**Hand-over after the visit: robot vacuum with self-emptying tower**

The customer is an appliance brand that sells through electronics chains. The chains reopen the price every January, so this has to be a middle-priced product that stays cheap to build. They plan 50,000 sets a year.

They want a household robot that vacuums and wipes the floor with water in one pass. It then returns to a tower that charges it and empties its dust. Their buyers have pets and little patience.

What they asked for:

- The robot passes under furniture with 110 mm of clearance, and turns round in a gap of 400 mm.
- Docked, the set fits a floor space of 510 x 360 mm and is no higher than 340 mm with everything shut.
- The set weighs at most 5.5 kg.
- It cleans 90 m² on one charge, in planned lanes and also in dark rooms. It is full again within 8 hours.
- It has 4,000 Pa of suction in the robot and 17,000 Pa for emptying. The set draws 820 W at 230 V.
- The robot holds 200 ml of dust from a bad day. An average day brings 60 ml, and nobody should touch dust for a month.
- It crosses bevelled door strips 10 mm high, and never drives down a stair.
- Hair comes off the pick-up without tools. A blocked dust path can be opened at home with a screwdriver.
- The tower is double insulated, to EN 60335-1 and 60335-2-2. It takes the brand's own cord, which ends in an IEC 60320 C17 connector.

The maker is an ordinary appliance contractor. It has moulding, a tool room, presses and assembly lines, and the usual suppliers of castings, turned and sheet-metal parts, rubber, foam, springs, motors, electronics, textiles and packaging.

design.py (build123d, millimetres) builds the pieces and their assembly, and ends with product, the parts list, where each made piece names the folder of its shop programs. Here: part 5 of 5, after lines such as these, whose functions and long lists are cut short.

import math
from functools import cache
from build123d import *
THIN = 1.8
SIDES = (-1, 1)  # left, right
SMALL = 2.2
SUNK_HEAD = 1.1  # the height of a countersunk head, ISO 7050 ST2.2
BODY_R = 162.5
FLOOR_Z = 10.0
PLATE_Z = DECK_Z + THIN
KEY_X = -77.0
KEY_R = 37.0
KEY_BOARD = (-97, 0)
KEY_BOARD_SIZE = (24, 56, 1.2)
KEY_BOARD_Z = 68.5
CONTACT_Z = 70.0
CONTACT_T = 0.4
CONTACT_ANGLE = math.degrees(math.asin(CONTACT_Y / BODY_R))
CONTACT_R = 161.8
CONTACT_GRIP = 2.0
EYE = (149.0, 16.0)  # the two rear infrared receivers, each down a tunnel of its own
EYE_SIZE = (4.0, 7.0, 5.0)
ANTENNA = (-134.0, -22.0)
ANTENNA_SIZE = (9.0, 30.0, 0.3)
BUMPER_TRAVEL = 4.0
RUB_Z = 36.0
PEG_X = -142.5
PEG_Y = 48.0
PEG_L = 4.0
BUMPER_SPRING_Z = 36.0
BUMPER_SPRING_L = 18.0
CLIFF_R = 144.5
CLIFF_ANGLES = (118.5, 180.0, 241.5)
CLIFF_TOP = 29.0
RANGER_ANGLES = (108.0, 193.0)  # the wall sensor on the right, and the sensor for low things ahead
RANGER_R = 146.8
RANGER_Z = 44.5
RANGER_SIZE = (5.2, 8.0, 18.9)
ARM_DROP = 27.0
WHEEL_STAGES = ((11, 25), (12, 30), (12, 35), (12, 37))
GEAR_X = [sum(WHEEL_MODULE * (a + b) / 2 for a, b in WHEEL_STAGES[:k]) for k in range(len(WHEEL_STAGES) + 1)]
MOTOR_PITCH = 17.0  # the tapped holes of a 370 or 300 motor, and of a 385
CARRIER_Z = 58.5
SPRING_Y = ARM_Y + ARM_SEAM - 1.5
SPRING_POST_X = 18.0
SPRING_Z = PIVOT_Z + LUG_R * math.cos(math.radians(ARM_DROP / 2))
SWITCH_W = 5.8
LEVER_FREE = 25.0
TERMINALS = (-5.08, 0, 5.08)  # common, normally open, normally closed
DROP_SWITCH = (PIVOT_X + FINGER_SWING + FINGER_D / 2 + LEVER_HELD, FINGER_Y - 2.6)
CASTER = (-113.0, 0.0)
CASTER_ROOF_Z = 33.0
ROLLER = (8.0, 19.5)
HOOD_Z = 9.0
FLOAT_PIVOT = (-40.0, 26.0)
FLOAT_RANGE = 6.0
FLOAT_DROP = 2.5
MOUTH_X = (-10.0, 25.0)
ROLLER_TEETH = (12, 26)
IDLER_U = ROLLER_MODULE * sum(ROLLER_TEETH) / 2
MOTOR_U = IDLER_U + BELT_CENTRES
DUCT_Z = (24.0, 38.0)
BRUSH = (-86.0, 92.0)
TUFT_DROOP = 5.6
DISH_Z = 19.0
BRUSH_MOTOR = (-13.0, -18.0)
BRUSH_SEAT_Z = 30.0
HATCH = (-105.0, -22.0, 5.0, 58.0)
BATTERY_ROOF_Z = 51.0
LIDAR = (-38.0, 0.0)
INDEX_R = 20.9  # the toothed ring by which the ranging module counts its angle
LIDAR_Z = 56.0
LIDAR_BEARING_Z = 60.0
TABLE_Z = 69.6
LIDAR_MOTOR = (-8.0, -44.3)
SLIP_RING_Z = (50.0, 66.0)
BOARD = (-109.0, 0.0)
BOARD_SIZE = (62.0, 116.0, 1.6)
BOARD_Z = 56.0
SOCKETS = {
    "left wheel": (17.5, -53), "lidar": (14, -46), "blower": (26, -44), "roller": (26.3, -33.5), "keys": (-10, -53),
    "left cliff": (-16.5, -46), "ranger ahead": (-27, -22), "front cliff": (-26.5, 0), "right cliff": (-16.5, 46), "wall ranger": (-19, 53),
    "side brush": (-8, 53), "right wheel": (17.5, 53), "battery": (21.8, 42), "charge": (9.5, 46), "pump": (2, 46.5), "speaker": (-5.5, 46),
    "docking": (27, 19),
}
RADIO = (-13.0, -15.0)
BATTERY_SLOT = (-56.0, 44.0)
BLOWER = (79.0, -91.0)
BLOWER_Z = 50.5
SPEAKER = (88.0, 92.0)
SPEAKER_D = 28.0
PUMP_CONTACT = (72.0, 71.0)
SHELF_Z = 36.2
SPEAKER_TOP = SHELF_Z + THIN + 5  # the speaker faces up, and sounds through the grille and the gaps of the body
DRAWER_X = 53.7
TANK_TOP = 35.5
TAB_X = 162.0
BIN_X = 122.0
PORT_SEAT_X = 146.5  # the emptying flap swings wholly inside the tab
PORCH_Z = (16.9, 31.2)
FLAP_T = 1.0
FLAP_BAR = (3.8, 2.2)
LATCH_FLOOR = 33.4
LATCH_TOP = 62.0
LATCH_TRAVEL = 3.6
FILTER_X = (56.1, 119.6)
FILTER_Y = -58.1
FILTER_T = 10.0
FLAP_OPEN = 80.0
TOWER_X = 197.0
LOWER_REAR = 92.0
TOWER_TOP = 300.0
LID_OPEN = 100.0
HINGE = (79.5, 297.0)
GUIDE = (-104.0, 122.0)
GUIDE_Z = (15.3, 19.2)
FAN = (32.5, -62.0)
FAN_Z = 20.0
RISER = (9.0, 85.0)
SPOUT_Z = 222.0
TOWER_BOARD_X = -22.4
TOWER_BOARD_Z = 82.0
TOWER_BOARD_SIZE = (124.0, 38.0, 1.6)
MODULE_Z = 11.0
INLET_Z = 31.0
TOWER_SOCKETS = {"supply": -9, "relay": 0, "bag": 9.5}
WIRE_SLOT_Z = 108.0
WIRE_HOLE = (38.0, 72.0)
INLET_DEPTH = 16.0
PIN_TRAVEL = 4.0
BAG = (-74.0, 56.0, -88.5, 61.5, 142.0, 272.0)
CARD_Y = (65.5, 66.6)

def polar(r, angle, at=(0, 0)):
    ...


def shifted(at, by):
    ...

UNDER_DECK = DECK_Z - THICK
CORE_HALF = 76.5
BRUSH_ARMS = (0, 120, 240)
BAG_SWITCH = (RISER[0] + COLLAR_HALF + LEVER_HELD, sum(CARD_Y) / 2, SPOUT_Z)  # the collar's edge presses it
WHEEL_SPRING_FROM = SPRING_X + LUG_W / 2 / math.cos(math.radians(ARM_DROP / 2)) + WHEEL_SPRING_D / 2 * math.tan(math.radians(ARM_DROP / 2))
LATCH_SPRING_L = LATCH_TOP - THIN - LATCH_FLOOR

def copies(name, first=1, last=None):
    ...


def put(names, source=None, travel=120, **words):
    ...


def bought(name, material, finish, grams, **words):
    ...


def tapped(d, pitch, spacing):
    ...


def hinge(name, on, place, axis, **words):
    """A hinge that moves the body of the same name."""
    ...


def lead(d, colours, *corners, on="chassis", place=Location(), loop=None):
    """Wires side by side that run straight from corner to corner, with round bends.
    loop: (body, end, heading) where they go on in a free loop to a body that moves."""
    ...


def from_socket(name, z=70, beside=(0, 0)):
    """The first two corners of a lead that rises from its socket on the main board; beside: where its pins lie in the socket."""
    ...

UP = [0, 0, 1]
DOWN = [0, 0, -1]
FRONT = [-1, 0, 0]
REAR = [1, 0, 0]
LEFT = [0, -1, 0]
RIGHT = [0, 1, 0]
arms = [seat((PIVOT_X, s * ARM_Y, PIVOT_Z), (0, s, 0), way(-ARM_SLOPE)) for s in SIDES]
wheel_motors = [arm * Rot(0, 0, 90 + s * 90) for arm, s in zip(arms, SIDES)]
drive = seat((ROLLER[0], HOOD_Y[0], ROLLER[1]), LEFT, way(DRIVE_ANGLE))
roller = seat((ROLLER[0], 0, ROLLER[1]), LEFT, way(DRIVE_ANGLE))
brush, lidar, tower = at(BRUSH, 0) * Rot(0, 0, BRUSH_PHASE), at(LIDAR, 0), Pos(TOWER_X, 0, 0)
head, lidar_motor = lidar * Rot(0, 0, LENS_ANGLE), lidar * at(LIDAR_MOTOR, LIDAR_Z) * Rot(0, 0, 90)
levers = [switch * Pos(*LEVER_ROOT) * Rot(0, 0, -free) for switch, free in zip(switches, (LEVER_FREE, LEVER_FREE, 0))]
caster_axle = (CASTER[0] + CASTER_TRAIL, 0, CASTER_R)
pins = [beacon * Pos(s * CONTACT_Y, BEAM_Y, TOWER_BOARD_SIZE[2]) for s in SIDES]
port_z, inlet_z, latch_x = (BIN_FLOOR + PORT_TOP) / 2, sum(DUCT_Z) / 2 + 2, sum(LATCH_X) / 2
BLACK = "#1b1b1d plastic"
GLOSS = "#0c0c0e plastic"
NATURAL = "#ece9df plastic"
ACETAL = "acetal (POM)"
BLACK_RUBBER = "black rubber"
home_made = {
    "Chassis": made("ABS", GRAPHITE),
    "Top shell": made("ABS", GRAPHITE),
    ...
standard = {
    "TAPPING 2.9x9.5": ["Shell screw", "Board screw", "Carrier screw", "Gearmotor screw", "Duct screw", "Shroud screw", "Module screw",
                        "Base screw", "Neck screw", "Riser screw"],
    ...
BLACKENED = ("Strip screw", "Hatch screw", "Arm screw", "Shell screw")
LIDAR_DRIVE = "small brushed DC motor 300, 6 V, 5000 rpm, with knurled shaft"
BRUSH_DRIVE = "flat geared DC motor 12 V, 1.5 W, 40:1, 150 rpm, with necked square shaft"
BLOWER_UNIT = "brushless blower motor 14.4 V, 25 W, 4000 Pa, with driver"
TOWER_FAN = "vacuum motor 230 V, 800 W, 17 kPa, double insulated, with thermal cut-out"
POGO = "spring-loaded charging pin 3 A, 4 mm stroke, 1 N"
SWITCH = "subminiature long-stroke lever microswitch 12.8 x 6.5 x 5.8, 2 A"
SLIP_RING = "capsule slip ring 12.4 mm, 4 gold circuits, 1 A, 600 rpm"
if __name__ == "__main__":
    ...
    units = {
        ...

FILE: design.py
        "Lidar motor": bought(LIDAR_DRIVE, "steel", "zinc steel", 21, threads=tapped(2, 0.4, MOTOR_PITCH)),
        "Lidar motor rotor": bought(LIDAR_DRIVE, "steel", "steel", 0.6),
        "Brush gearmotor": bought(BRUSH_DRIVE, "ABS", BLACK, 52),
        "Brush gearmotor output": bought(BRUSH_DRIVE, ACETAL, NATURAL, 4),
        "Blower": bought(BLOWER_UNIT, "PBT-GF30", BLACK, 95),
        "Blower impeller": bought(BLOWER_UNIT, "PBT-GF30", NATURAL, 25),
        "Tower motor": bought(TOWER_FAN, "steel", "zinc steel", 560),
        "Tower motor rotor": bought(TOWER_FAN, "steel", "aluminium", 240),
        "Charging pin barrel": bought(POGO, "brass C360", "nickel", 1.3),
        "Charging pin plunger": bought(POGO, "brass C360", "nickel", 2.5),
        "Battery": bought("lithium-ion pack 4 x 18650, 14.4 V, 2600 mAh, with protection board, thermistor and blade sockets", "steel",
                          "#2a6fd0 plastic", 200),
        "Battery contact": bought("battery blade connector, 3 poles, 10 A", "PBT-GF30", BLACK, 1.2),
        "Index sensor": bought("slotted photo-interrupter, 2 mm gap", "PC", BLACK, 0.05),
        "Switch": bought(SWITCH, "PBT-GF30", BLACK, 0.6),
        "Switch lever": bought(SWITCH, "stainless steel 304", "steel", 0.1),
        "Collision sensor": bought("slotted photo-interrupter, 3 mm gap", "PC", BLACK, 0.6),
        "Speaker": bought("loudspeaker 28 mm, 5 deep, 8 ohm, 0.5 W", "steel", "zinc steel", 5.5),
        "Pump": bought("micro water pump 5 V, 0.6 W, with contact pads", "ABS", NATURAL, 16),
        "Pump contact": bought("spring contact block, 2 poles, 1 A", "PBT-GF30", BLACK, 1),
        "Ranging module": bought("laser triangulation ranging module 5 V, class 1", "PC", GLOSS, 18),
        "Slip ring": bought(SLIP_RING, "PBT-GF30", BLACK, 3),
        "Slip ring rotor": bought(SLIP_RING, "PBT-GF30", BLACK, 1.5),
        "Ranger": bought("infrared distance sensor 3.3 V, 4 to 50 cm, 18.9 x 8 x 5.2", "PC", GLOSS, 0.8),
        "Rear receiver": bought("infrared receiver 3.3 V, 38 kHz, with lead", "PC", GLOSS, 0.3),
        "Antenna": bought("self-adhesive Wi-Fi antenna 30 x 9 with U.FL lead", "PET", BLACK, 0.3),
        "Hook tape": bought("self-adhesive hook tape 18 x 80", "fabric", "#1b1b1d fabric", 0.5),
        "Scraper screw": bought("countersunk tapping screw ISO 7050 ST2.2 x 6.5", "steel", "zinc steel", 0.18,
                                threads=[{"male": True, "d": SMALL, "pitch": -0.8, "from": [0, 0, -SUNK_HEAD], "to": [0, 0, -6.5]}]),
        "Gear pin": bought("needle roller 2 x 12.8", "bearing steel 100Cr6", "steel", 0.3),
        "Grommet": bought("cable grommet, hole 4, bore 2.5, panel 1", "rubber EPDM", BLACK_RUBBER, 0.1),
        "Axle bush": bought("sintered bronze bush 4 x 8 x 4", "sintered bronze", "bronze", 1),
        "Roller bush": bought("sintered bronze bush 3 x 6 x 4", "sintered bronze", "bronze", 0.6),
        "Toothed belt": bought("timing belt GT2, 4 wide, endless, 100 long", "rubber CR", BLACK_RUBBER, 0.6),
        "Round belt": bought("round drive belt 1.5 mm, endless, 190 long", "rubber NBR", BLACK_RUBBER, 0.4),
        "Bristle strip": bought("nylon strip brush, 1.9 mm back, 8 mm trim", "PA6", "#111111 plastic", 2.5),
        "Bristle tuft": bought("nylon bristle tuft, 40 mm", "PA6", "#e6e6e2 plastic", 0.3),
        "Dust filter": bought("washable pleated HEPA filter 63 x 39 x 10 in an ABS frame", "ABS", "#f0f0ea plastic", 8),
        "Mop pad": bought("microfibre mop pad, 5 mm pile, with loop back, a tuck that turns up its front edge, and elastic corner straps", "fabric", "#b9bcc0 fabric", 27),
        "Dust bag": bought("nonwoven dust bag 2.5 L with card collar and rubber lip", "fabric", "#f2f2ee fabric", 24),
        "Power supply": bought("potted power supply 230 V to 20 V, 1 A, class II, with fuse", "PBT-GF30 V0", BLACK, 75),
        "Motor relay": bought("solid-state relay 230 V, 10 A, with 6.3 A fuse", "PBT-GF30 V0", BLACK, 28),
        "Mains inlet": bought("IEC C18 mains inlet 250 V, 10 A, snap-in", "PA6 V0", BLACK, 9),
    }

    def arm_steps(k, side):
        """The order in which one wheel arm is built; k is 1 on the left and 2 on the right."""
        out, inward = (LEFT, RIGHT) if k == 1 else (RIGHT, LEFT)
        one, some = lambda name: f"{name}-{k}", lambda name, n: copies(name, (k - 1) * n + 1, k * n)
        return [
            {"group": f"{side} wheel", "steps": [put(one("Wheel hub")), put(one("Tyre"), inward, 30), put(one("Wheel axle"), inward, 40)]},
            put(f"{side.title()} arm case-1"),
            put(some("Axle bush", 2)[0], inward, 30),
            put([some("Axle bush", 2)[1], *some("Gear pin", 3)], out, 30),
            put([one("Wheel motor"), one("Wheel motor rotor")], inward, 50),
            put(some("Wheel motor screw", 2), out, 30),
            put(f"@{side} wheel", inward, 60),
            put([one("Motor pinion"), one("Third gear")], out, 30),
            put([one("First gear"), one("Axle gear")], out, 30),
            put(one("Second gear"), out, 30),
            put(one("Arm cover"), out, 30),
            put(some("Arm screw", 4), out, 30),
        ]

    def group(name, *steps):
        return {"group": name, "steps": list(steps)}

    bodies = {"chassis": ["Chassis-1"], "bumper": ["Bumper-1", "Bumper window-1", "Bumper strip-1", *copies("Strip screw", 1, 6)]}
    joints = []
    couples = []
    drives = []
    stops = []
    springs = []
    joins = []
    GEARS = ("Motor pinion", "First gear", "Second gear", "Third gear", "Axle gear")
    for k, (side, s, arm) in enumerate(zip(("left", "right"), SIDES, arms), 1):
        case, carrier = f"{side.title()} arm case-1", f"{side.title()} carrier-1"
        train = [f"{side} {name}" for name in ("motor", "first gear", "second gear", "third gear", "wheel")]
        bodies[f"{side} arm"] = [case, f"Arm cover-{k}", f"Wheel motor-{k}", *copies("Arm screw", 4 * k - 3, 4 * k),
                                 *copies("Wheel motor screw", 2 * k - 1, 2 * k), *copies("Gear pin", 3 * k - 2, 3 * k),
                                 *copies("Axle bush", 2 * k - 1, 2 * k)]
        bodies.update({name: [f"{gear}-{k}"] for name, gear in zip(train, GEARS)})
        bodies[train[0]].append(f"Wheel motor rotor-{k}")
        bodies[train[-1]] += [f"Wheel axle-{k}", f"Wheel hub-{k}", f"Tyre-{k}"]
        joints += [hinge(f"{side} arm", "chassis", arm.position, RIGHT, range=[0, ARM_DROP], lifted=True),
                   *[hinge(name, f"{side} arm", (arm * Pos(x, 0, 0)).position, LEFT) for name, x in zip(train, GEAR_X)]]
        couples += [{"follows": train[n], "drive": train[n + 1], "ratio": -WHEEL_STAGES[n][1] / WHEEL_STAGES[n][0],
                     "between": [f"{GEARS[n]}-{k}", f"{GEARS[n + 1]}-{k}"]}
                    for n in reversed(range(len(WHEEL_STAGES)))]
        drives.append({"joint": train[-1], "by": [f"Wheel motor-{k}", f"Wheel motor rotor-{k}"], "rated": 0.15, "peak": 0.6, "speed": 510})
        stops += [{"joint": f"{side} arm", "at": 0, "between": [case, carrier]},
                  {"joint": f"{side} arm", "at": ARM_DROP, "between": [case, carrier]}]
        springs += [{"copy": f"Wheel spring-{k}", "from": [f"{side} arm", [WHEEL_SPRING_FROM, s * SPRING_Y, SPRING_Z]],
                     "to": ["chassis", [SPRING_POST_X, s * SPRING_Y, SPRING_Z]]},
                    {"copy": f"Bumper spring-{k}", "from": ["bumper", [PEG_X + PEG_L - 0.25, s * PEG_Y, BUMPER_SPRING_Z]],
                     "to": ["chassis", [PEG_X + PEG_L - 0.25 + BUMPER_SPRING_L, s * PEG_Y, BUMPER_SPRING_Z]]}]
        joins += [[bush, case, "press"] for bush in copies("Axle bush", 2 * k - 1, 2 * k)]
        joins += [
            [f"Motor pinion-{k}", f"Wheel motor rotor-{k}", "press"],
            [f"Axle gear-{k}", f"Wheel axle-{k}", "press"],
            [f"Wheel hub-{k}", f"Wheel axle-{k}", "press"],
            [f"Tyre-{k}", f"Wheel hub-{k}", "overmould"],
            [f"Tank magnet-{k}", "Tank floor-1", "glue"],
            [f"Holder magnet-{k}", "Mop holder-1", "glue"],
            [f"Holder magnet-{k}", f"Tank magnet-{k}", "magnet"],
            [f"Charging plate-{k}", "Top shell-1", "clamp"],
            [f"Collision sensor-{k}", "Main board-1", "solder"],
            [f"Roller blade-{k}", "Roller core-1", "glue"],
            [f"Bristle strip-{k}", "Roller core-1", "glue"],
            [f"Lint pad-{k}", "Scraper-1", "glue"],
            [f"Ranger-{k}", "Chassis-1", "glue"],
            [f"Rear receiver-{k}", "Top shell-1", "glue"],
            [f"Charging pin barrel-{k}", "Tower board-1", "solder"],
            [f"Hinge pin-{k}", "Lid-1", "press"],
            [f"Vent mesh-{k}", "Lower housing-1", "glue"],
        ]
        bodies.update({f"{side} guide roller": [f"Guide roller-{k}"], f"{side} charging pin": [f"Charging pin plunger-{k}"]})
    joins += [pair for k in (1, 2, 3)
              for pair in ([f"Cliff board-{k}", f"Cliff lens-{k}", "glue"], [f"Bristle tuft-{k}", "Side brush-1", "overmould"])]
    joins += [[foot, "Tower base-1", "glue"] for foot in copies("Foot", 1, 4)]
    joins += [[tape, "Mop holder-1", "glue"] for tape in copies("Hook tape", 1, 3)]
    # the mop pad's straps snap over its holder's corners, and its back clings to the hook tape
    # the tower's window sits on peelable tape, so that its board can be changed
    # dust cover, filter, fill cap and mop holder come off by hand
    # the wires in the grommet are sealed with a drop of silicone
    joins += [[f"{a}-1", f"{b}-1", how]
              for a, b, how in (("Top plate", "Top shell", "snap"), ("Button pad", "Top shell", "glue"),
                                ("Bumper window", "Bumper", "glue"), ("Battery foam", "Battery hatch", "glue"),
                                ("Speaker", "Chassis", "glue"), ("Pump contact", "Chassis", "glue"), ("Battery contact", "Chassis", "glue"),
                                ("Exhaust foam", "Blower", "glue"), ("Side brush", "Brush gearmotor output", "snap"), ("Caster pin", "Caster fork", "press"),
                                ("Caster stem", "Caster fork", "press"), ("Stem clip", "Caster stem", "snap"),
                                ("Drive case", "Roller housing", "weld"), ("Idler pin", "Drive case", "press"),
                                ("Roller bearing outer", "Drive case", "glue"), ("Roller bearing inner", "Roller gear", "press"),
                                ("Motor pulley", "Roller motor rotor", "press"), ("Roller pin", "Idle plug", "press"),
                                ("Drive plug", "Roller core", "weld"), ("Idle plug", "Roller core", "weld"),
                                ("Roller bush", "Bearing cap", "press"), ("Roller frame", "Roller housing", "snap"),
                                ("Bellows", "Chassis", "glue"), ("Lidar bearing outer", "Lidar base", "glue"),
                                ("Lidar bearing inner", "Turntable", "glue"), ("Index sensor", "Turntable", "glue"),
                                ("Lidar pulley", "Lidar motor rotor", "press"), ("Slip ring", "Lidar base", "glue"),
                                ("Slip ring rotor", "Turntable", "glue"), ("Antenna", "Top shell", "glue"),
                                ("Ranging module", "Turntable", "glue"), ("Lidar rotor", "Turntable", "glue"),
                                ("Tank floor", "Drawer body", "weld"), ("Latch cap", "Drawer body", "weld"),
                                ("Cover seal", "Dust cover", "glue"), ("Cover seal", "Drawer body", "press"),
                                ("Filter gasket", "Dust filter", "glue"), ("Window gasket", "Drawer body", "glue"),
                                ("Flap bar", "Drawer body", "weld"), ("Inlet flap", "Drawer body", "glue"),
                                ("Fill cap", "Drawer body", "press"), ("Pump", "Drawer body", "glue"), ("Mop pad", "Mop holder", "snap"),
                                ("Clearing gasket", "Clearing cover", "glue"), ("Beacon mask", "Tower board", "glue"),
                                ("Bag rail", "Riser", "weld"),
                                ("Duct cover", "Suction duct", "weld"), ("Inlet seal", "Suction duct", "glue"),
                                ("Duct gasket", "Suction duct", "glue"), ("Mains inlet", "Lower housing", "snap"),
                                ("Tower window", "Lower housing", "glue"), ("Grommet", "Bag housing", "snap"),
                                ("Rim", "Bag housing", "weld"), ("Lid gasket", "Rim", "glue"))]
    joins += [["Duct gasket-2", "Bag housing-1", "glue"]]
    ones = lambda *names: [f"{name}-1" for name in names]
    bodies.update({"caster": ones("Caster fork", "Caster pin", "Caster stem", "Stem clip"), "caster roller": ones("Caster roller"),
                   "roller float": [*ones("Roller housing", "Drive case", "Drive cover", "Roller motor", "Toothed belt",
                                          "Idler pin", "Roller bearing outer", "Bearing cap", "Roller bush", "Roller frame", "Scraper"),
                                    *copies("Drive screw", 1, 2), *copies("Roller motor screw", 1, 2), *copies("Scraper screw", 1, 4),
                                    *copies("Lint pad", 1, 2)],
                   "roller": [*ones("Roller core", "Drive plug", "Idle plug", "Roller pin", "Roller gear", "Roller bearing inner"),
                              *copies("Roller blade", 1, 2), *copies("Bristle strip", 1, 2)],
                   "roller idler": ones("Idler pulley"), "roller motor": ones("Roller motor rotor", "Motor pulley"),
                   "side brush": [*ones("Side brush", "Brush gearmotor output"), *copies("Bristle tuft", 1, 3)],
                   "lidar": ones("Turntable", "Lidar rotor", "Ranging module", "Index sensor", "Lidar bearing inner", "Slip ring rotor"),
                   "lidar motor": ones("Lidar motor rotor", "Lidar pulley"), "blower": ones("Blower impeller"),
                   "drawer": [*ones("Drawer body", "Tank floor", "Dust cover", "Cover seal", "Dust filter", "Filter gasket",
                                    "Window gasket", "Port flap", "Inlet flap", "Fill cap", "Pump", "Latch cap", "Latch spring",
                                    "Flap bar", "Mop holder", "Mop pad"),
                              *copies("Hook tape", 1, 3), *copies("Tank magnet", 1, 2), *copies("Holder magnet", 1, 2)],
                   "latch": ones("Latch"),
                   "tower": [*ones("Tower base", "Duct cover", "Suction duct", "Inlet seal", "Lower mount", "Tower motor", "Upper mount",
                                   "Motor shroud", "Power supply", "Motor relay", "Lower housing", "Mains inlet", "Tower board",
                                   "Tower window", "Bag housing", "Riser", "Grommet", "Fan filter", "Filter holder", "Rim", "Lid gasket",
                                   "Clearing cover", "Clearing gasket", "Beacon mask", "Bag rail"),
                             "Switch-3", *copies("Switch screw", 5, 6),
                             *[c
                               for name, n in (
                                   ("Foot", 4), ("Duct gasket", 2), ("Vent mesh", 2), ("Duct screw", 3), ("Shroud screw", 2),
                                   ("Module screw", 4), ("Base screw", 4), ("Tower board screw", 2), ("Charging pin barrel", 2),
                                   ("Neck screw", 4), ("Riser screw", 2), ("Filter screw", 2), ("Clearing screw", 2))
                               for c in copies(name, 1, n)]],
                   "bag": ones("Dust bag"), "tower fan": ones("Tower motor rotor"), "lid": ["Lid-1", *copies("Hinge pin", 1, 2)]})
    slide = lambda name, on, place, axis, span, **words: {**hinge(name, on, place, axis, range=span, **words), "type": "slide"}
    LEAVE, BAG_PULL = 240, 65
    joints += [
        slide("bumper", "chassis", (-BODY_R, 0, RUB_Z), REAR, [0, BUMPER_TRAVEL]), hinge("caster", "chassis", (*CASTER, CASTER_ROOF_Z), UP), hinge("caster roller", "caster", caster_axle, LEFT),
        # the floor carries the roller module: by its weight it sinks about 1 mm into its bristles, until the scraper's pads bear
        hinge("roller float", "chassis", (FLOAT_PIVOT[0], 0, FLOAT_PIVOT[1]), LEFT, range=[-FLOAT_DROP, FLOAT_RANGE], holds_by="load", lifted=True),
        hinge("roller", "roller float", roller.position, RIGHT),
        hinge("roller idler", "roller float", (drive * Pos(IDLER_U, 0, 0)).position, RIGHT), hinge("roller motor", "roller float", (drive * Pos(MOTOR_U, 0, 0)).position, RIGHT),
        hinge("side brush", "chassis", (*BRUSH, DISH_Z), UP), hinge("lidar", "chassis", (*LIDAR, LIDAR_BEARING_Z), UP), hinge("lidar motor", "chassis", lidar_motor.position, UP), hinge("blower", "chassis", (*BLOWER, BLOWER_Z), UP),
        slide("tower", "chassis", (TAB_X, 0, CONTACT_Z), REAR, [0, LEAVE], loose=True),
        slide("drawer", "chassis", (DRAWER_X, 0, TANK_TOP), REAR, [0, 115], comes_out=True, after={"latch": LATCH_TRAVEL, "tower": LEAVE}), slide("latch", "drawer", (latch_x, 0, LATCH_TOP), DOWN, [0, LATCH_TRAVEL]),
        hinge("lid", "tower", (TOWER_X + HINGE[0], 0, HINGE[1]), RIGHT, range=[0, LID_OPEN], holds_by="hand"), hinge("tower fan", "tower", (*shifted(FAN, (TOWER_X, 0)), FAN_Z), UP),
        slide("bag", "tower", (TOWER_X + RISER[0], CARD_Y[0], SPOUT_Z), UP, [0, BAG_PULL], comes_out=True, after={"lid": LID_OPEN}, holds_by="hand"),
        *[hinge(f"{side} guide roller", "tower", (TOWER_X + GUIDE[0], s * GUIDE[1], GUIDE_Z[0]), UP) for side, s in zip(("left", "right"), SIDES)],
        *[slide(f"{side} charging pin", "tower", pin.position, REAR, [-PIN_TRAVEL / 2, PIN_TRAVEL / 2], after={"tower": LEAVE}) for side, pin in zip(("left", "right"), pins)],
    ]
    # a wheel that hangs presses its drop switch; the bag holds its switch pressed, whose lever springs out when the bag is missing
    for k, (name, lever) in enumerate(zip(("left drop switch", "right drop switch", "bag switch"), levers), 1):
        pressing = [round(v) for v in (lever * Pos(0, 0, 1)).position - lever.position]
        bodies[name] = [f"Switch lever-{k}"]
        joints.append(hinge(name, "chassis", lever.position, pressing, range=[0, LEVER_FREE + 4]) if k < 3 else hinge(
                          name, "tower", lever.position, pressing, range=[-LEVER_FREE, 0], after={"lid": LID_OPEN, "bag": BAG_PULL}))
    followers = [{"joint": f"{side} drop switch", "between": [f"Switch lever-{k}", f"{side.title()} arm case-1"], "toward": -1}
                 for k, side in enumerate(("left", "right"), 1)]
    couples += [{"follows": "roller idler", "drive": "roller", "ratio": -ROLLER_TEETH[1] / ROLLER_TEETH[0],
                 "between": ones("Idler pulley", "Roller gear")},
                {"follows": "roller motor", "drive": "roller idler", "between": ones("Motor pulley", "Idler pulley"),
                 "belt": "Toothed belt-1"},
                {"follows": "lidar motor", "drive": "lidar", "between": ones("Lidar pulley", "Turntable"), "belt": "Round belt-1"}]
    drives += [{"joint": "roller", "by": ones("Roller motor", "Roller motor rotor"), "rated": 0.06, "peak": 0.18, "speed": 7200},
               {"joint": "side brush", "by": ones("Brush gearmotor", "Brush gearmotor output"), "rated": 0.03, "peak": 0.12, "speed": 900},
               {"joint": "lidar", "by": ones("Lidar motor", "Lidar motor rotor"), "rated": 0.002, "peak": 0.008, "speed": 1800},
               {"joint": "blower", "by": ones("Blower", "Blower impeller"), "rated": 0.009, "peak": 0.02, "speed": 108000},
               {"joint": "tower fan", "by": ones("Tower motor", "Tower motor rotor"), "rated": 0.15, "peak": 0.5, "speed": 180000}]
    stops += [{"joint": joint, "at": value, "between": ones(a, b)}
              for joint, value, a, b in (
                  ("bumper", 0, "Bumper strip", "Chassis"), ("bumper", BUMPER_TRAVEL, "Bumper strip", "Chassis"),
                  ("roller float", -FLOAT_DROP, "Roller housing", "Chassis"), ("roller float", FLOAT_RANGE, "Drive case", "Top shell"),
                  ("latch", 0, "Latch", "Latch cap"), ("latch", LATCH_TRAVEL, "Latch", "Drawer body"), ("lid", 0, "Lid", "Rim"),
                  ("lid", LID_OPEN, "Lid", "Rim"), ("bag", 0, "Dust bag", "Bag rail"))]
    springs.append({"copy": "Latch spring-1", "from": ["drawer", [latch_x, 0, LATCH_FLOOR]],
                    "to": ["latch", [latch_x, 0, LATCH_FLOOR + LATCH_SPRING_L]]})

    order = [
        group("left arm", *arm_steps(1, "left")),
        group("right arm", *arm_steps(2, "right")),
        group("caster", put("Caster fork-1"), put("Caster stem-1", UP, 30), put("Caster roller-1", DOWN, 30),
              put("Caster pin-1", LEFT, 45)),
        group("roller drive", put("Drive case-1"), put(ones("Roller bearing outer", "Roller bearing inner"), RIGHT, 20),
              put(ones("Roller motor", "Roller motor rotor"), RIGHT, 30),
              put([*copies("Roller motor screw", 1, 2), *ones("Roller gear", "Idler pin")], LEFT, 30),
              put(ones("Idler pulley", "Motor pulley"), LEFT, 30), put("Toothed belt-1", LEFT, 30), put("Drive cover-1", LEFT, 30),
              put(copies("Drive screw", 1, 2), LEFT, 30)),
        group("roller module", put("Roller housing-1"), put("@roller drive", LEFT, 60), put("Bellows-1", REAR, 30)),
        group("bearing cap", put("Bearing cap-1"), put("Roller bush-1", LEFT, 15)),
        group("roller", put("Roller core-1"),
              *[put(copy, list((roller * Rot(0, 0, a) * Pos(1, 0, 0)).position - roller.position), 30)
                for copy, a in zip([*copies("Roller blade", 1, 2), *copies("Bristle strip", 1, 2)], (0, 180, 90, 270))],
              put("Drive plug-1", LEFT, 20), put("Idle plug-1", RIGHT, 20), put("Roller pin-1", RIGHT, 30),
              put("@bearing cap", RIGHT, 20)),
        group("roller frame", put("Roller frame-1"), put("Scraper-1", DOWN, 20),
              put([*copies("Scraper screw", 1, 4), *copies("Lint pad", 1, 2)], DOWN, 20)),
        group("side brush", put("Side brush-1"),
              *[put(f"Bristle tuft-{k}", list((brush * Rot(0, 0, a) * Rot(0, TUFT_DROOP, 0) * Pos(1, 0, 0)).position - brush.position), 20)
                for k, a in enumerate(BRUSH_ARMS, 1)]),
        group("lidar head", put("Turntable-1"), put("Index sensor-1", DOWN, 20), put("Ranging module-1", UP, 20),
              put("Lidar rotor-1", UP, 40)),
        group("lidar", put("Lidar base-1"), put(ones("Lidar motor", "Lidar motor rotor"), DOWN, 30),
              put(copies("Lidar motor screw", 1, 2), UP, 30), put(ones("Slip ring", "Slip ring rotor"), DOWN, 30),
              put(ones("Lidar bearing outer", "Lidar bearing inner"), UP, 30), put("Lidar pulley-1", UP, 30), put("@lidar head", UP, 40),
              put("Round belt-1", in_place="wound")),
        group("main board", put("Main board-1"), put(copies("Collision sensor", 1, 2), DOWN, 20)),
        group("top shell", put("Top shell-1"), put(["Button board-1", *copies("Charging plate", 1, 2)], DOWN, 60),
              put([*copies("Button board screw", 1, 2), *copies("Rear receiver", 1, 2), "Antenna-1"], DOWN, 60)),
        group("bumper", put("Bumper-1"), put("Bumper window-1", FRONT, 140)),
        group("hatch", put("Battery hatch-1"), put("Battery foam-1", UP, 20)),
        group("mop", put("Mop holder-1"), put(copies("Holder magnet", 1, 2), UP, 20), put(copies("Hook tape", 1, 3), DOWN, 20),
              put("Mop pad-1", DOWN, 20)),
        group("filter", put("Dust filter-1"), put("Filter gasket-1", LEFT, 20)),
        group("dust cover", put("Dust cover-1"), put("Cover seal-1", DOWN, 20)),
        group("drawer", put("Drawer body-1"), put("Tank floor-1", DOWN, 30), put(copies("Tank magnet", 1, 2), DOWN, 20),
              put(ones("Pump", "Fill cap", "Latch spring"), UP, 60), put("@filter", UP, 60), put("Window gasket-1", LEFT, 20),
              put("Inlet flap-1", path=[[10, 0, 0], [0, 0, 60]]), put("Port flap-1", REAR, 30), put("Flap bar-1", REAR, 30),
              put("Latch-1", UP, 40),
              put("@dust cover", UP, 20), put("Latch cap-1", UP, 20), put("@mop", DOWN, 30)),
        group("duct", put("Duct cover-1"), put("Suction duct-1", UP, 30), put("Inlet seal-1", FRONT, 20), put("Duct gasket-1", UP, 20)),
        group("clearing cover", put("Clearing cover-1"), put("Clearing gasket-1", UP, 20)),
        group("riser", put("Riser-1"), put("Bag rail-1", LEFT, 20), put(["Switch-3", "Switch lever-3"], LEFT, 20),
              put(copies("Switch screw", 5, 6), LEFT, 20)),
        group("tower board", put("Tower board-1"), put("Beacon mask-1", FRONT, 20),
              *[put([f"Charging pin barrel-{k}", f"Charging pin plunger-{k}"], FRONT, 30) for k in (1, 2)]),
        group("lid", put("Rim-1"), put("Lid gasket-1", DOWN, 20),
              put("Lid-1", turn={"at": [TOWER_X + HINGE[0], 0, HINGE[1]], "axis": RIGHT, "angle": 90}, path=[[-10, 0, 0], [0, 0, 40]]),
              put("Hinge pin-1", LEFT, 60), put("Hinge pin-2", RIGHT, 60)),
        group("lower housing", put("Lower housing-1"), put("Vent mesh-1", path=[[-2, 2, 0], [0, 0, -100]]),
              put("Vent mesh-2", path=[[-2, -2, 0], [0, 0, -100]])),
        group("bag housing", put("Bag housing-1"), put(["Grommet-1", "Duct gasket-2"], UP, 190)),
        group("tower", put("Tower base-1"), put(copies("Foot", 1, 4), DOWN, 20),
              put([*copies("Guide roller", 1, 2), *ones("Lower mount", "Power supply", "Motor relay")], UP, 80),
              put(copies("Module screw", 1, 4), UP, 80), put("@duct", UP, 80), put(copies("Duct screw", 1, 3), UP),
              put("@clearing cover", DOWN, 30), put(copies("Clearing screw", 1, 2), DOWN, 30),
              put(ones("Tower motor", "Tower motor rotor"), UP), put("Motor shroud-1", UP, 130),
              put([*copies("Shroud screw", 1, 2), "Upper mount-1"], UP, 130), put("@lower housing", UP, 140),
              put(copies("Base screw", 1, 4), DOWN, 80), put("Mains inlet-1", REAR, 30), put("@tower board", FRONT, 60),
              put(copies("Tower board screw", 1, 2), FRONT, 60), put("Tower window-1", FRONT, 80), put("@bag housing", UP, 30),
              put(copies("Neck screw", 1, 4), UP, 190), put("@riser", UP, 190), put("Fan filter-1", UP, 190),
              put([*copies("Riser screw", 1, 2), "Filter holder-1"], UP, 190), put(copies("Filter screw", 1, 2), UP, 190),
              put("Dust bag-1", UP, 170), put("@lid", UP, 40)),
        put("Chassis-1"),
        put(copies("Cliff lens", 1, 3), UP, 60),
        put([*copies("Cliff board", 1, 3), *copies("Cliff screw", 1, 3), *copies("Ranger", 1, 2), "Battery contact-1"], UP, 60),
        put("@caster", DOWN, 50),
        put("Stem clip-1", FRONT, 60),
        put("Bumper strip-1", DOWN, 60),
        put(copies("Bumper spring", 1, 2), UP, 60),
        put("@left arm", UP, 80),
        put("@right arm", UP, 80),
        put(ones("Left carrier", "Right carrier"), UP, 50),
        put([*copies("Carrier screw", 1, 6), *copies("Wheel spring", 1, 2)], UP, 50),
        *[put([f"Switch-{k}", f"Switch lever-{k}"], UP, 30) for k in (1, 2)],
        put(copies("Switch screw", 1, 4), UP, 30),
        put("@roller module", UP, 80),
        put(copies("Pivot cap", 1, 2), UP, 60),
        put(copies("Pivot screw", 1, 2), UP, 60),
        put(ones("Brush gearmotor", "Brush gearmotor output"), UP, 80),
        put(copies("Gearmotor screw", 1, 3), UP, 60),
        put(ones("Speaker", "Pump contact", "Blower seat"), UP, 50),
        put(ones("Blower", "Blower impeller"), UP, 40),
        put([*copies("Blower screw", 1, 3), "Exhaust foam-1"], UP, 40),
        put("@main board", UP, 40),
        put(copies("Board screw", 1, 4), UP, 40),
        put("@lidar", UP, 50),
        put(copies("Lidar screw", 1, 4), UP, 50),
        put("Turret guard-1", UP, 40),
        put(copies("Guard screw", 1, 4), UP, 40),
        put("@drawer", REAR, 120),
        put("@top shell", UP, 80),
        put(copies("Shell screw", 1, 6), DOWN, 70),
        put("Button pad-1", UP, 40),
        put("Top plate-1", UP, 40),
        put("@bumper", FRONT, 190),
        put(copies("Strip screw", 1, 6), DOWN, 40),
        put("Battery-1", DOWN, 60),
        put("@hatch", turn={"at": [0, HATCH[3], FLOOR_Z + THIN], "axis": REAR, "angle": 12}, path=[[0, -3.5, -0.7], [0, 0, -30]]),
        put(copies("Hatch screw", 1, 2), DOWN, 30),
        put("@roller", turn={"at": [ROLLER[0], -CORE_HALF + 1.5, ROLLER[1]], "axis": FRONT, "angle": 8},
            path=[[0, 4.4, -0.6], [0, 0, -50]]),
        put("@roller frame", DOWN, 40),
        put("@side brush", DOWN, 30),
        put("@tower", REAR, 120),
    ]

    # Rails of the robot: battery, 14.4 V, 3.4 A in use and 7.1 A with every drive at its limit, behind a 10 A fuse and a latching power switch (0.04 mA when off);
    #   5 V, 0.9 A from a step-down converter that the battery or the dock feeds; 3.3 V, 0.4 A from a regulator;
    #   dock, 20 V, into a stand-alone charger (0.59 A, 16.8 V, with precharge and the pack's thermistor), so that a flat robot wakes and charges
    #   the pack's sockets take the connector's blades, and the connector has the "battery" lead; the charging plates have the "charge" lead, whose voltage tells the controller that it has docked
    #   wheel motors: 14.4 V, limited to 0.85 A by a DRV8870 each and read on its shunt; their two-channel encoders and drop switches: 3.3 V, to the controller; eight wires on each "wheel" lead
    #   roller motor (cut off at 3 A, read on a shunt) and side brush motor (0.4 A peak): 14.4 V, a MOSFET each, leads "roller" and "side brush"
    #   blower: 14.4 V, 1.7 A, its own driver, with speed and tacho lines, lead "blower"
    #   lidar motor: 5 V, a MOSFET; ranging module: 5 V, ground and two serial lines to the mapping module, through the slip ring; both on lead "lidar"; the index sensor goes to the ranging module
    #   pump: 5 V, a MOSFET, lead "pump" and the spring contacts; speaker: 5 V, a MOSFET, lead "speaker"
    #   cliff sensors (pulsed by a MOSFET, and read lit and dark), rangers, rear receivers and keys: 3.3 V, leads "cliff", "ranger", "docking" and "keys"
    #   collision sensors, gyroscope and front infrared receiver sit on the main board; the antenna has the radio's coaxial lead; either key stops all drives, and the left one switches the power
    # Rails of the tower: mains, 230 V, 3.6 A, class II; 20 V, 1 A from the power supply to the tower board; the charging pins get 2 mA until a robot pulls their voltage down.
    #   vacuum motor: 230 V through the fused relay, which the tower board drives only while the bag presses its switch
    POWER = ("red", "black")
    SIGNAL = ("white", "grey")
    THREE_WAY = ("red", "white", "black")
    FOUR_WAY = ("red", "black", "white", "yellow")
    SIX_WAY = (*FOUR_WAY, "green", "blue")
    cliff_top, switch_z, under_lidar = CLIFF_TOP + 5.1, CARRIER_Z + THIN + SWITCH_W / 2, LIDAR_Z - 8
    plate = polar(CONTACT_R - CONTACT_GRIP - 2 * CONTACT_T, CONTACT_ANGLE)

    brush_motor, spin_motor = shifted(BRUSH, BRUSH_MOTOR), shifted(LIDAR, LIDAR_MOTOR)
    battery_plug = BOARD[0] + BOARD_SIZE[0] / 2 + 2, SOCKETS["battery"][1], BOARD_Z + 8
    wall_ranger, ranger_ahead = [polar(RANGER_R + RANGER_SIZE[0] / 2, a) for a in RANGER_ANGLES]
    ranger_top, eye_z, radio_socket = RANGER_Z + RANGER_SIZE[2], UNDER_DECK - 3.5, shifted(shifted(BOARD, RADIO), (6, 7))
    speaker_rim = shifted(SPEAKER, (1 - SPEAKER_D / 2, 0))
    cables = [
        *lead(2.0, THREE_WAY, battery_plug, (*BATTERY_SLOT, battery_plug[2]), (*BATTERY_SLOT, BATTERY_ROOF_Z + 4)),
        *[wire for colour, s in zip(POWER, SIDES)
          for wire in lead(1.6, [colour], *from_socket("roller", beside=(0, s)), (-70, -52 + s, 70), (1 - s, -52 + s, 70), (2 - s, -30, 66),
                           loop=("roller float", (drive * Pos(MOTOR_U, s * 10, -42)).position, LEFT))],
        *lead(1.1, FOUR_WAY, *from_socket("blower", 70.5), (-68, -57, 70.5), (4, -57, 70.5), (8, -26, 69), (58, -26, 69.3), (62, -68, 69.3),
              (*polar(15, 127, BLOWER), 69.3)),
        *lead(1.0, POWER, *from_socket("lidar", beside=(4, 0)), (-93, -66, 70), (-93, -66, under_lidar), (-72, spin_motor[1], under_lidar),
              (spin_motor[0] - 12.2, spin_motor[1], under_lidar)),
        *lead(0.8, FOUR_WAY, *from_socket("lidar", beside=(-2, 0)), (-99, -66, 70), (-99, -66, under_lidar - 4), (-64, -38, under_lidar - 4),
              (*LIDAR, under_lidar - 4), (*LIDAR, SLIP_RING_Z[0])),
        *lead(0.8, FOUR_WAY, (0.01, 0, TABLE_Z - 0.6), (0.01, 0, TABLE_Z), on="lidar", place=lidar),
        *lead(0.8, THREE_WAY, *from_socket("wall ranger", 70.5), (-116, 66, 70.5), (-84, 116, 70.5), (*wall_ranger, 70.5), (*wall_ranger, ranger_top)),
        *lead(0.8, THREE_WAY, *from_socket("ranger ahead"), (*ranger_ahead, 70), (*ranger_ahead, ranger_top)),
        *[wire for s in SIDES
          for wire in lead(0.8, THREE_WAY, *from_socket("docking", 67, (0, 3 * s)), (-82, 34, 67), (-70, 48.5, 67 + s * 0.5),
                           (-14, 49, 67 + s * 0.5), (30, 30, 67 + s * 0.5), (126, 30, 67 + s * 0.5), (138, s * EYE[1], eye_z - 1),
                           (EYE[0] - EYE_SIZE[0] / 2, s * EYE[1], eye_z - 1))],
        *lead(1.1, ["grey"], (*radio_socket, BOARD_Z + 4), (*radio_socket, 67), (*ANTENNA, 67), (*ANTENNA, UNDER_DECK - ANTENNA_SIZE[2])),
        *lead(0.7, THREE_WAY, (INDEX_R - 1.9, 0, TABLE_Z - THIN), (INDEX_R - 1.9, 0, TABLE_Z), on="lidar", place=head),
        *lead(0.8, FOUR_WAY, *from_socket("keys", 71.2), (-119, -9, 71.2), (-113, 0, 71.2),
              (KEY_BOARD[0] - KEY_BOARD_SIZE[0] / 2 + 1, 0, 71.2)),
        *lead(0.8, FOUR_WAY, *from_socket("front cliff", 69), (-CLIFF_R, 0, 69), (-CLIFF_R, 0, cliff_top)),
        *lead(1.1, POWER, *from_socket("side brush"), (*brush_motor, 70), (*brush_motor, BRUSH_SEAT_Z + 23)),
        *lead(1.0, POWER, *from_socket("pump"), (-80, 61, 70), (54, 62, 66), (*PUMP_CONTACT, 62), (*PUMP_CONTACT, SHELF_Z + 4)),
        *lead(1.0, SIGNAL, *from_socket("speaker"), (-84, 65, 70), (52, 66, 66), (*speaker_rim, 62), (*speaker_rim, SPEAKER_TOP)),
        *lead(1.2, ["red"], *from_socket("charge", beside=(-1, 0)), (-74, 58, 70), (132, 50, 70), (*plate, CONTACT_Z)),
        *lead(1.2, ["black"], *from_socket("charge", beside=(1, 0)), (-74, 56, 70), (132, 47, 70), (132, -48, 70),
              (plate[0], -plate[1], CONTACT_Z)),
    ]
    for side, s, motor, angle in zip(("left", "right"), SIDES, wheel_motors, CLIFF_ANGLES[::-2]):
        cables += lead(1.0, SIX_WAY, *from_socket(f"{side} wheel", beside=(2, 0)), (-78, s * 69, 70), (-62, s * 67, 65),
                       loop=(f"{side} arm", (motor * Pos(0, 9, -37)).position, [0, s, 0]))
        for n, colour in enumerate(SIGNAL):
            y = s * (DROP_SWITCH[1] + TERMINALS[n])
            cables += lead(0.9, [colour], *from_socket(f"{side} wheel", beside=(-5 - 2 * n, 0)), (-80 - 2 * n, s * 100, 70), (-60, y, 70),
                           (DROP_SWITCH[0] + 4.4, y, 70), (DROP_SWITCH[0] + 4.4, y, switch_z + 0.45))
        cables += lead(0.8, FOUR_WAY, *from_socket(f"{side} cliff"), (-112, s * 72, 70), (-102, s * 94, 54), (*polar(CLIFF_R, angle), 50),
                       (*polar(CLIFF_R, angle), cliff_top))

    supply_top = MODULE_Z + 24
    relay_top = MODULE_Z + 20
    brush_end = FAN[1] + 38
    inlet_x = LOWER_REAR - INLET_DEPTH - 0.2
    socket_x, socket_z = TOWER_BOARD_X - 3.4, TOWER_BOARD_Z + TOWER_BOARD_SIZE[1] / 2 - 1
    to_board = lambda name: [(0, TOWER_SOCKETS[name], WIRE_SLOT_Z), (socket_x, TOWER_SOCKETS[name], WIRE_SLOT_Z),
                             (socket_x, TOWER_SOCKETS[name], socket_z)]
    to_motor = lambda s: [(FAN[0] + s * 3, -4, FAN_Z + 18), (FAN[0] + s * 3, brush_end, FAN_Z + 18)]
    for d, colours, corners in (
        (2.0, ["brown"], [(inlet_x, -7, INLET_Z - 2), (66, -7, INLET_Z - 2), (66, -7, 48), (66, 24, 48), (66, 24, supply_top)]),
        (2.0, ["blue"], [(inlet_x, 7, INLET_Z - 2), (58, 7, INLET_Z - 2), (58, 7, 46), (58, 24, 46), (58, 24, supply_top)]),
        (2.0, ["brown"], [(66, 62, supply_top), (66, 62, 46), (60, 80, 46), (60, 80, relay_top)]),
        (2.0, ["brown"], [(44, 80, relay_top), (44, 80, 54), (FAN[0] + 3, 10, 54), *to_motor(1)]),
        (2.0, ["blue"], [(50, 34, supply_top), (50, 34, 48), (FAN[0] - 3, 10, 48), *to_motor(-1)]),
        (1.0, POWER, [(56, 48, supply_top), (56, 48, WIRE_SLOT_Z), (14, -4, WIRE_SLOT_Z), *to_board("supply")]),
        (1.0, SIGNAL, [(54, 91, relay_top), (54, 91, WIRE_SLOT_Z), (40, 36, WIRE_SLOT_Z), *to_board("relay")]),
    ):
        cables += lead(d, colours, *corners, on="tower", place=tower)
    for colour, s, terminal in zip(SIGNAL, SIDES, TERMINALS):
        (x, y, _), z, hole = BAG_SWITCH, SPOUT_Z - terminal, shifted(WIRE_HOLE, (-s * 0.5, 0))
        cables += lead(1.0, [colour], (x + 5, y, z), (x + 13 - s, y, z), (x + 13 - s, hole[1], 180), (*hole, 160), (*hole, WIRE_SLOT_Z),
                       (26 - s * 0.6, 36, WIRE_SLOT_Z), *[(u, v - s * 0.6, w) for u, v, w in to_board("bag")], on="tower", place=tower)

    key_root = KEY_X - 2
    limbs = [{"name": f"{side} key", "of": "Button pad-1",
              "box": [[KEY_X - KEY_R - 1, min(s * 0.1, s * 40), KEY_BOARD_Z], [key_root, max(s * 0.1, s * 40), PLATE_Z + 1]],
              "at": [key_root, 0, PLATE_Z - 0.6], "axis": LEFT, "range": [0, 2]}
             for side, s in zip(("left", "right"), SIDES)]
    # each flap is held along its top, and the air lifts it toward the rear
    for name, x, middle, root in (("inlet flap", DRAWER_X + 2.5, inlet_z, DUCT_Z[1]),
                                  ("port flap", PORT_SEAT_X + FLAP_T / 2, 0, PORCH_Z[1] - FLAP_BAR[0] - 0.6)):
        limbs.append({"name": name, "of": f"{name.capitalize()}-1", "box": [[-40, -20, -1], [40, root - middle, 2]], "at": [x, 0, root],
                      "axis": LEFT, "range": [0, FLAP_OPEN]})
    flows = [{"of": "air", "bar": 0.04, "in": [MOUTH_X[1] - 1, 0, HOOD_Z - 1],
              "out": [FILTER_X[1] - 30, FILTER_Y + FILTER_T + 4, SHELF_Z + 6], "open": {"inlet flap": FLAP_OPEN}, "bore": 6},
             {"of": "air", "bar": 0.17, "in": [BIN_X, 0, port_z], "out": [TOWER_X + RISER[0], BAG[3] - 4, SPOUT_Z],
              "open": {"port flap": FLAP_OPEN}, "bore": 8}]

    ROBOT_GRAMS = 2400
    TOWER_GRAMS = 2200  # an estimate
    product = {
        "name": "Lidar robot vacuum and mop with self-emptying tower",
        "yearly": 50000,
        "pieces": {**{name: {"folder": name.lower().replace(" ", "_"), **words} for name, words in home_made.items()},
                   **{name: {"bought": size, **({"finish": "blackened steel"} if name in BLACKENED else {})}
                      for size, names in standard.items() for name in names},
                   **units},
        "bodies": bodies,
        "joins": joins,
        "joints": joints,
        "stops": stops,
        "couples": couples,
        "followers": followers,
        "drives": drives,
        "springs": springs,
        "limbs": limbs,
        "bends": [["Bellows-1", "Roller housing-1"]],
        "cables": cables,
        "order": order,
        "rolls": {"along": FRONT, "wheels": [["left wheel", "Tyre-1"], ["right wheel", "Tyre-2"], ["caster roller", "Caster roller-1"]]},
        "show": [{"move": {"lidar": 360, "tower fan": 1440}, "seconds": 1, "steady": True},
                 {"move": {"roll": LEAVE, "tower": LEAVE, "lidar": 1440, "side brush": 1080, "roller": 2160, "blower": 3600},
                  "seconds": 2.5, "steady": True},
                 {"move": {"bumper": BUMPER_TRAVEL, "lid": LID_OPEN, "lidar": 1800, "side brush": 1440, "roller": 2880}, "seconds": 1},
                 {"move": {"bumper": 0, "lid": 0, "roll": 0, "tower": 0, "lidar": 2520}, "seconds": 2}],
        "spec": {"size": [455, 2 * BODY_R, TOWER_TOP], "grams": ROBOT_GRAMS + TOWER_GRAMS, "volts": 230, "watts": 820, "flows": flows},
    }
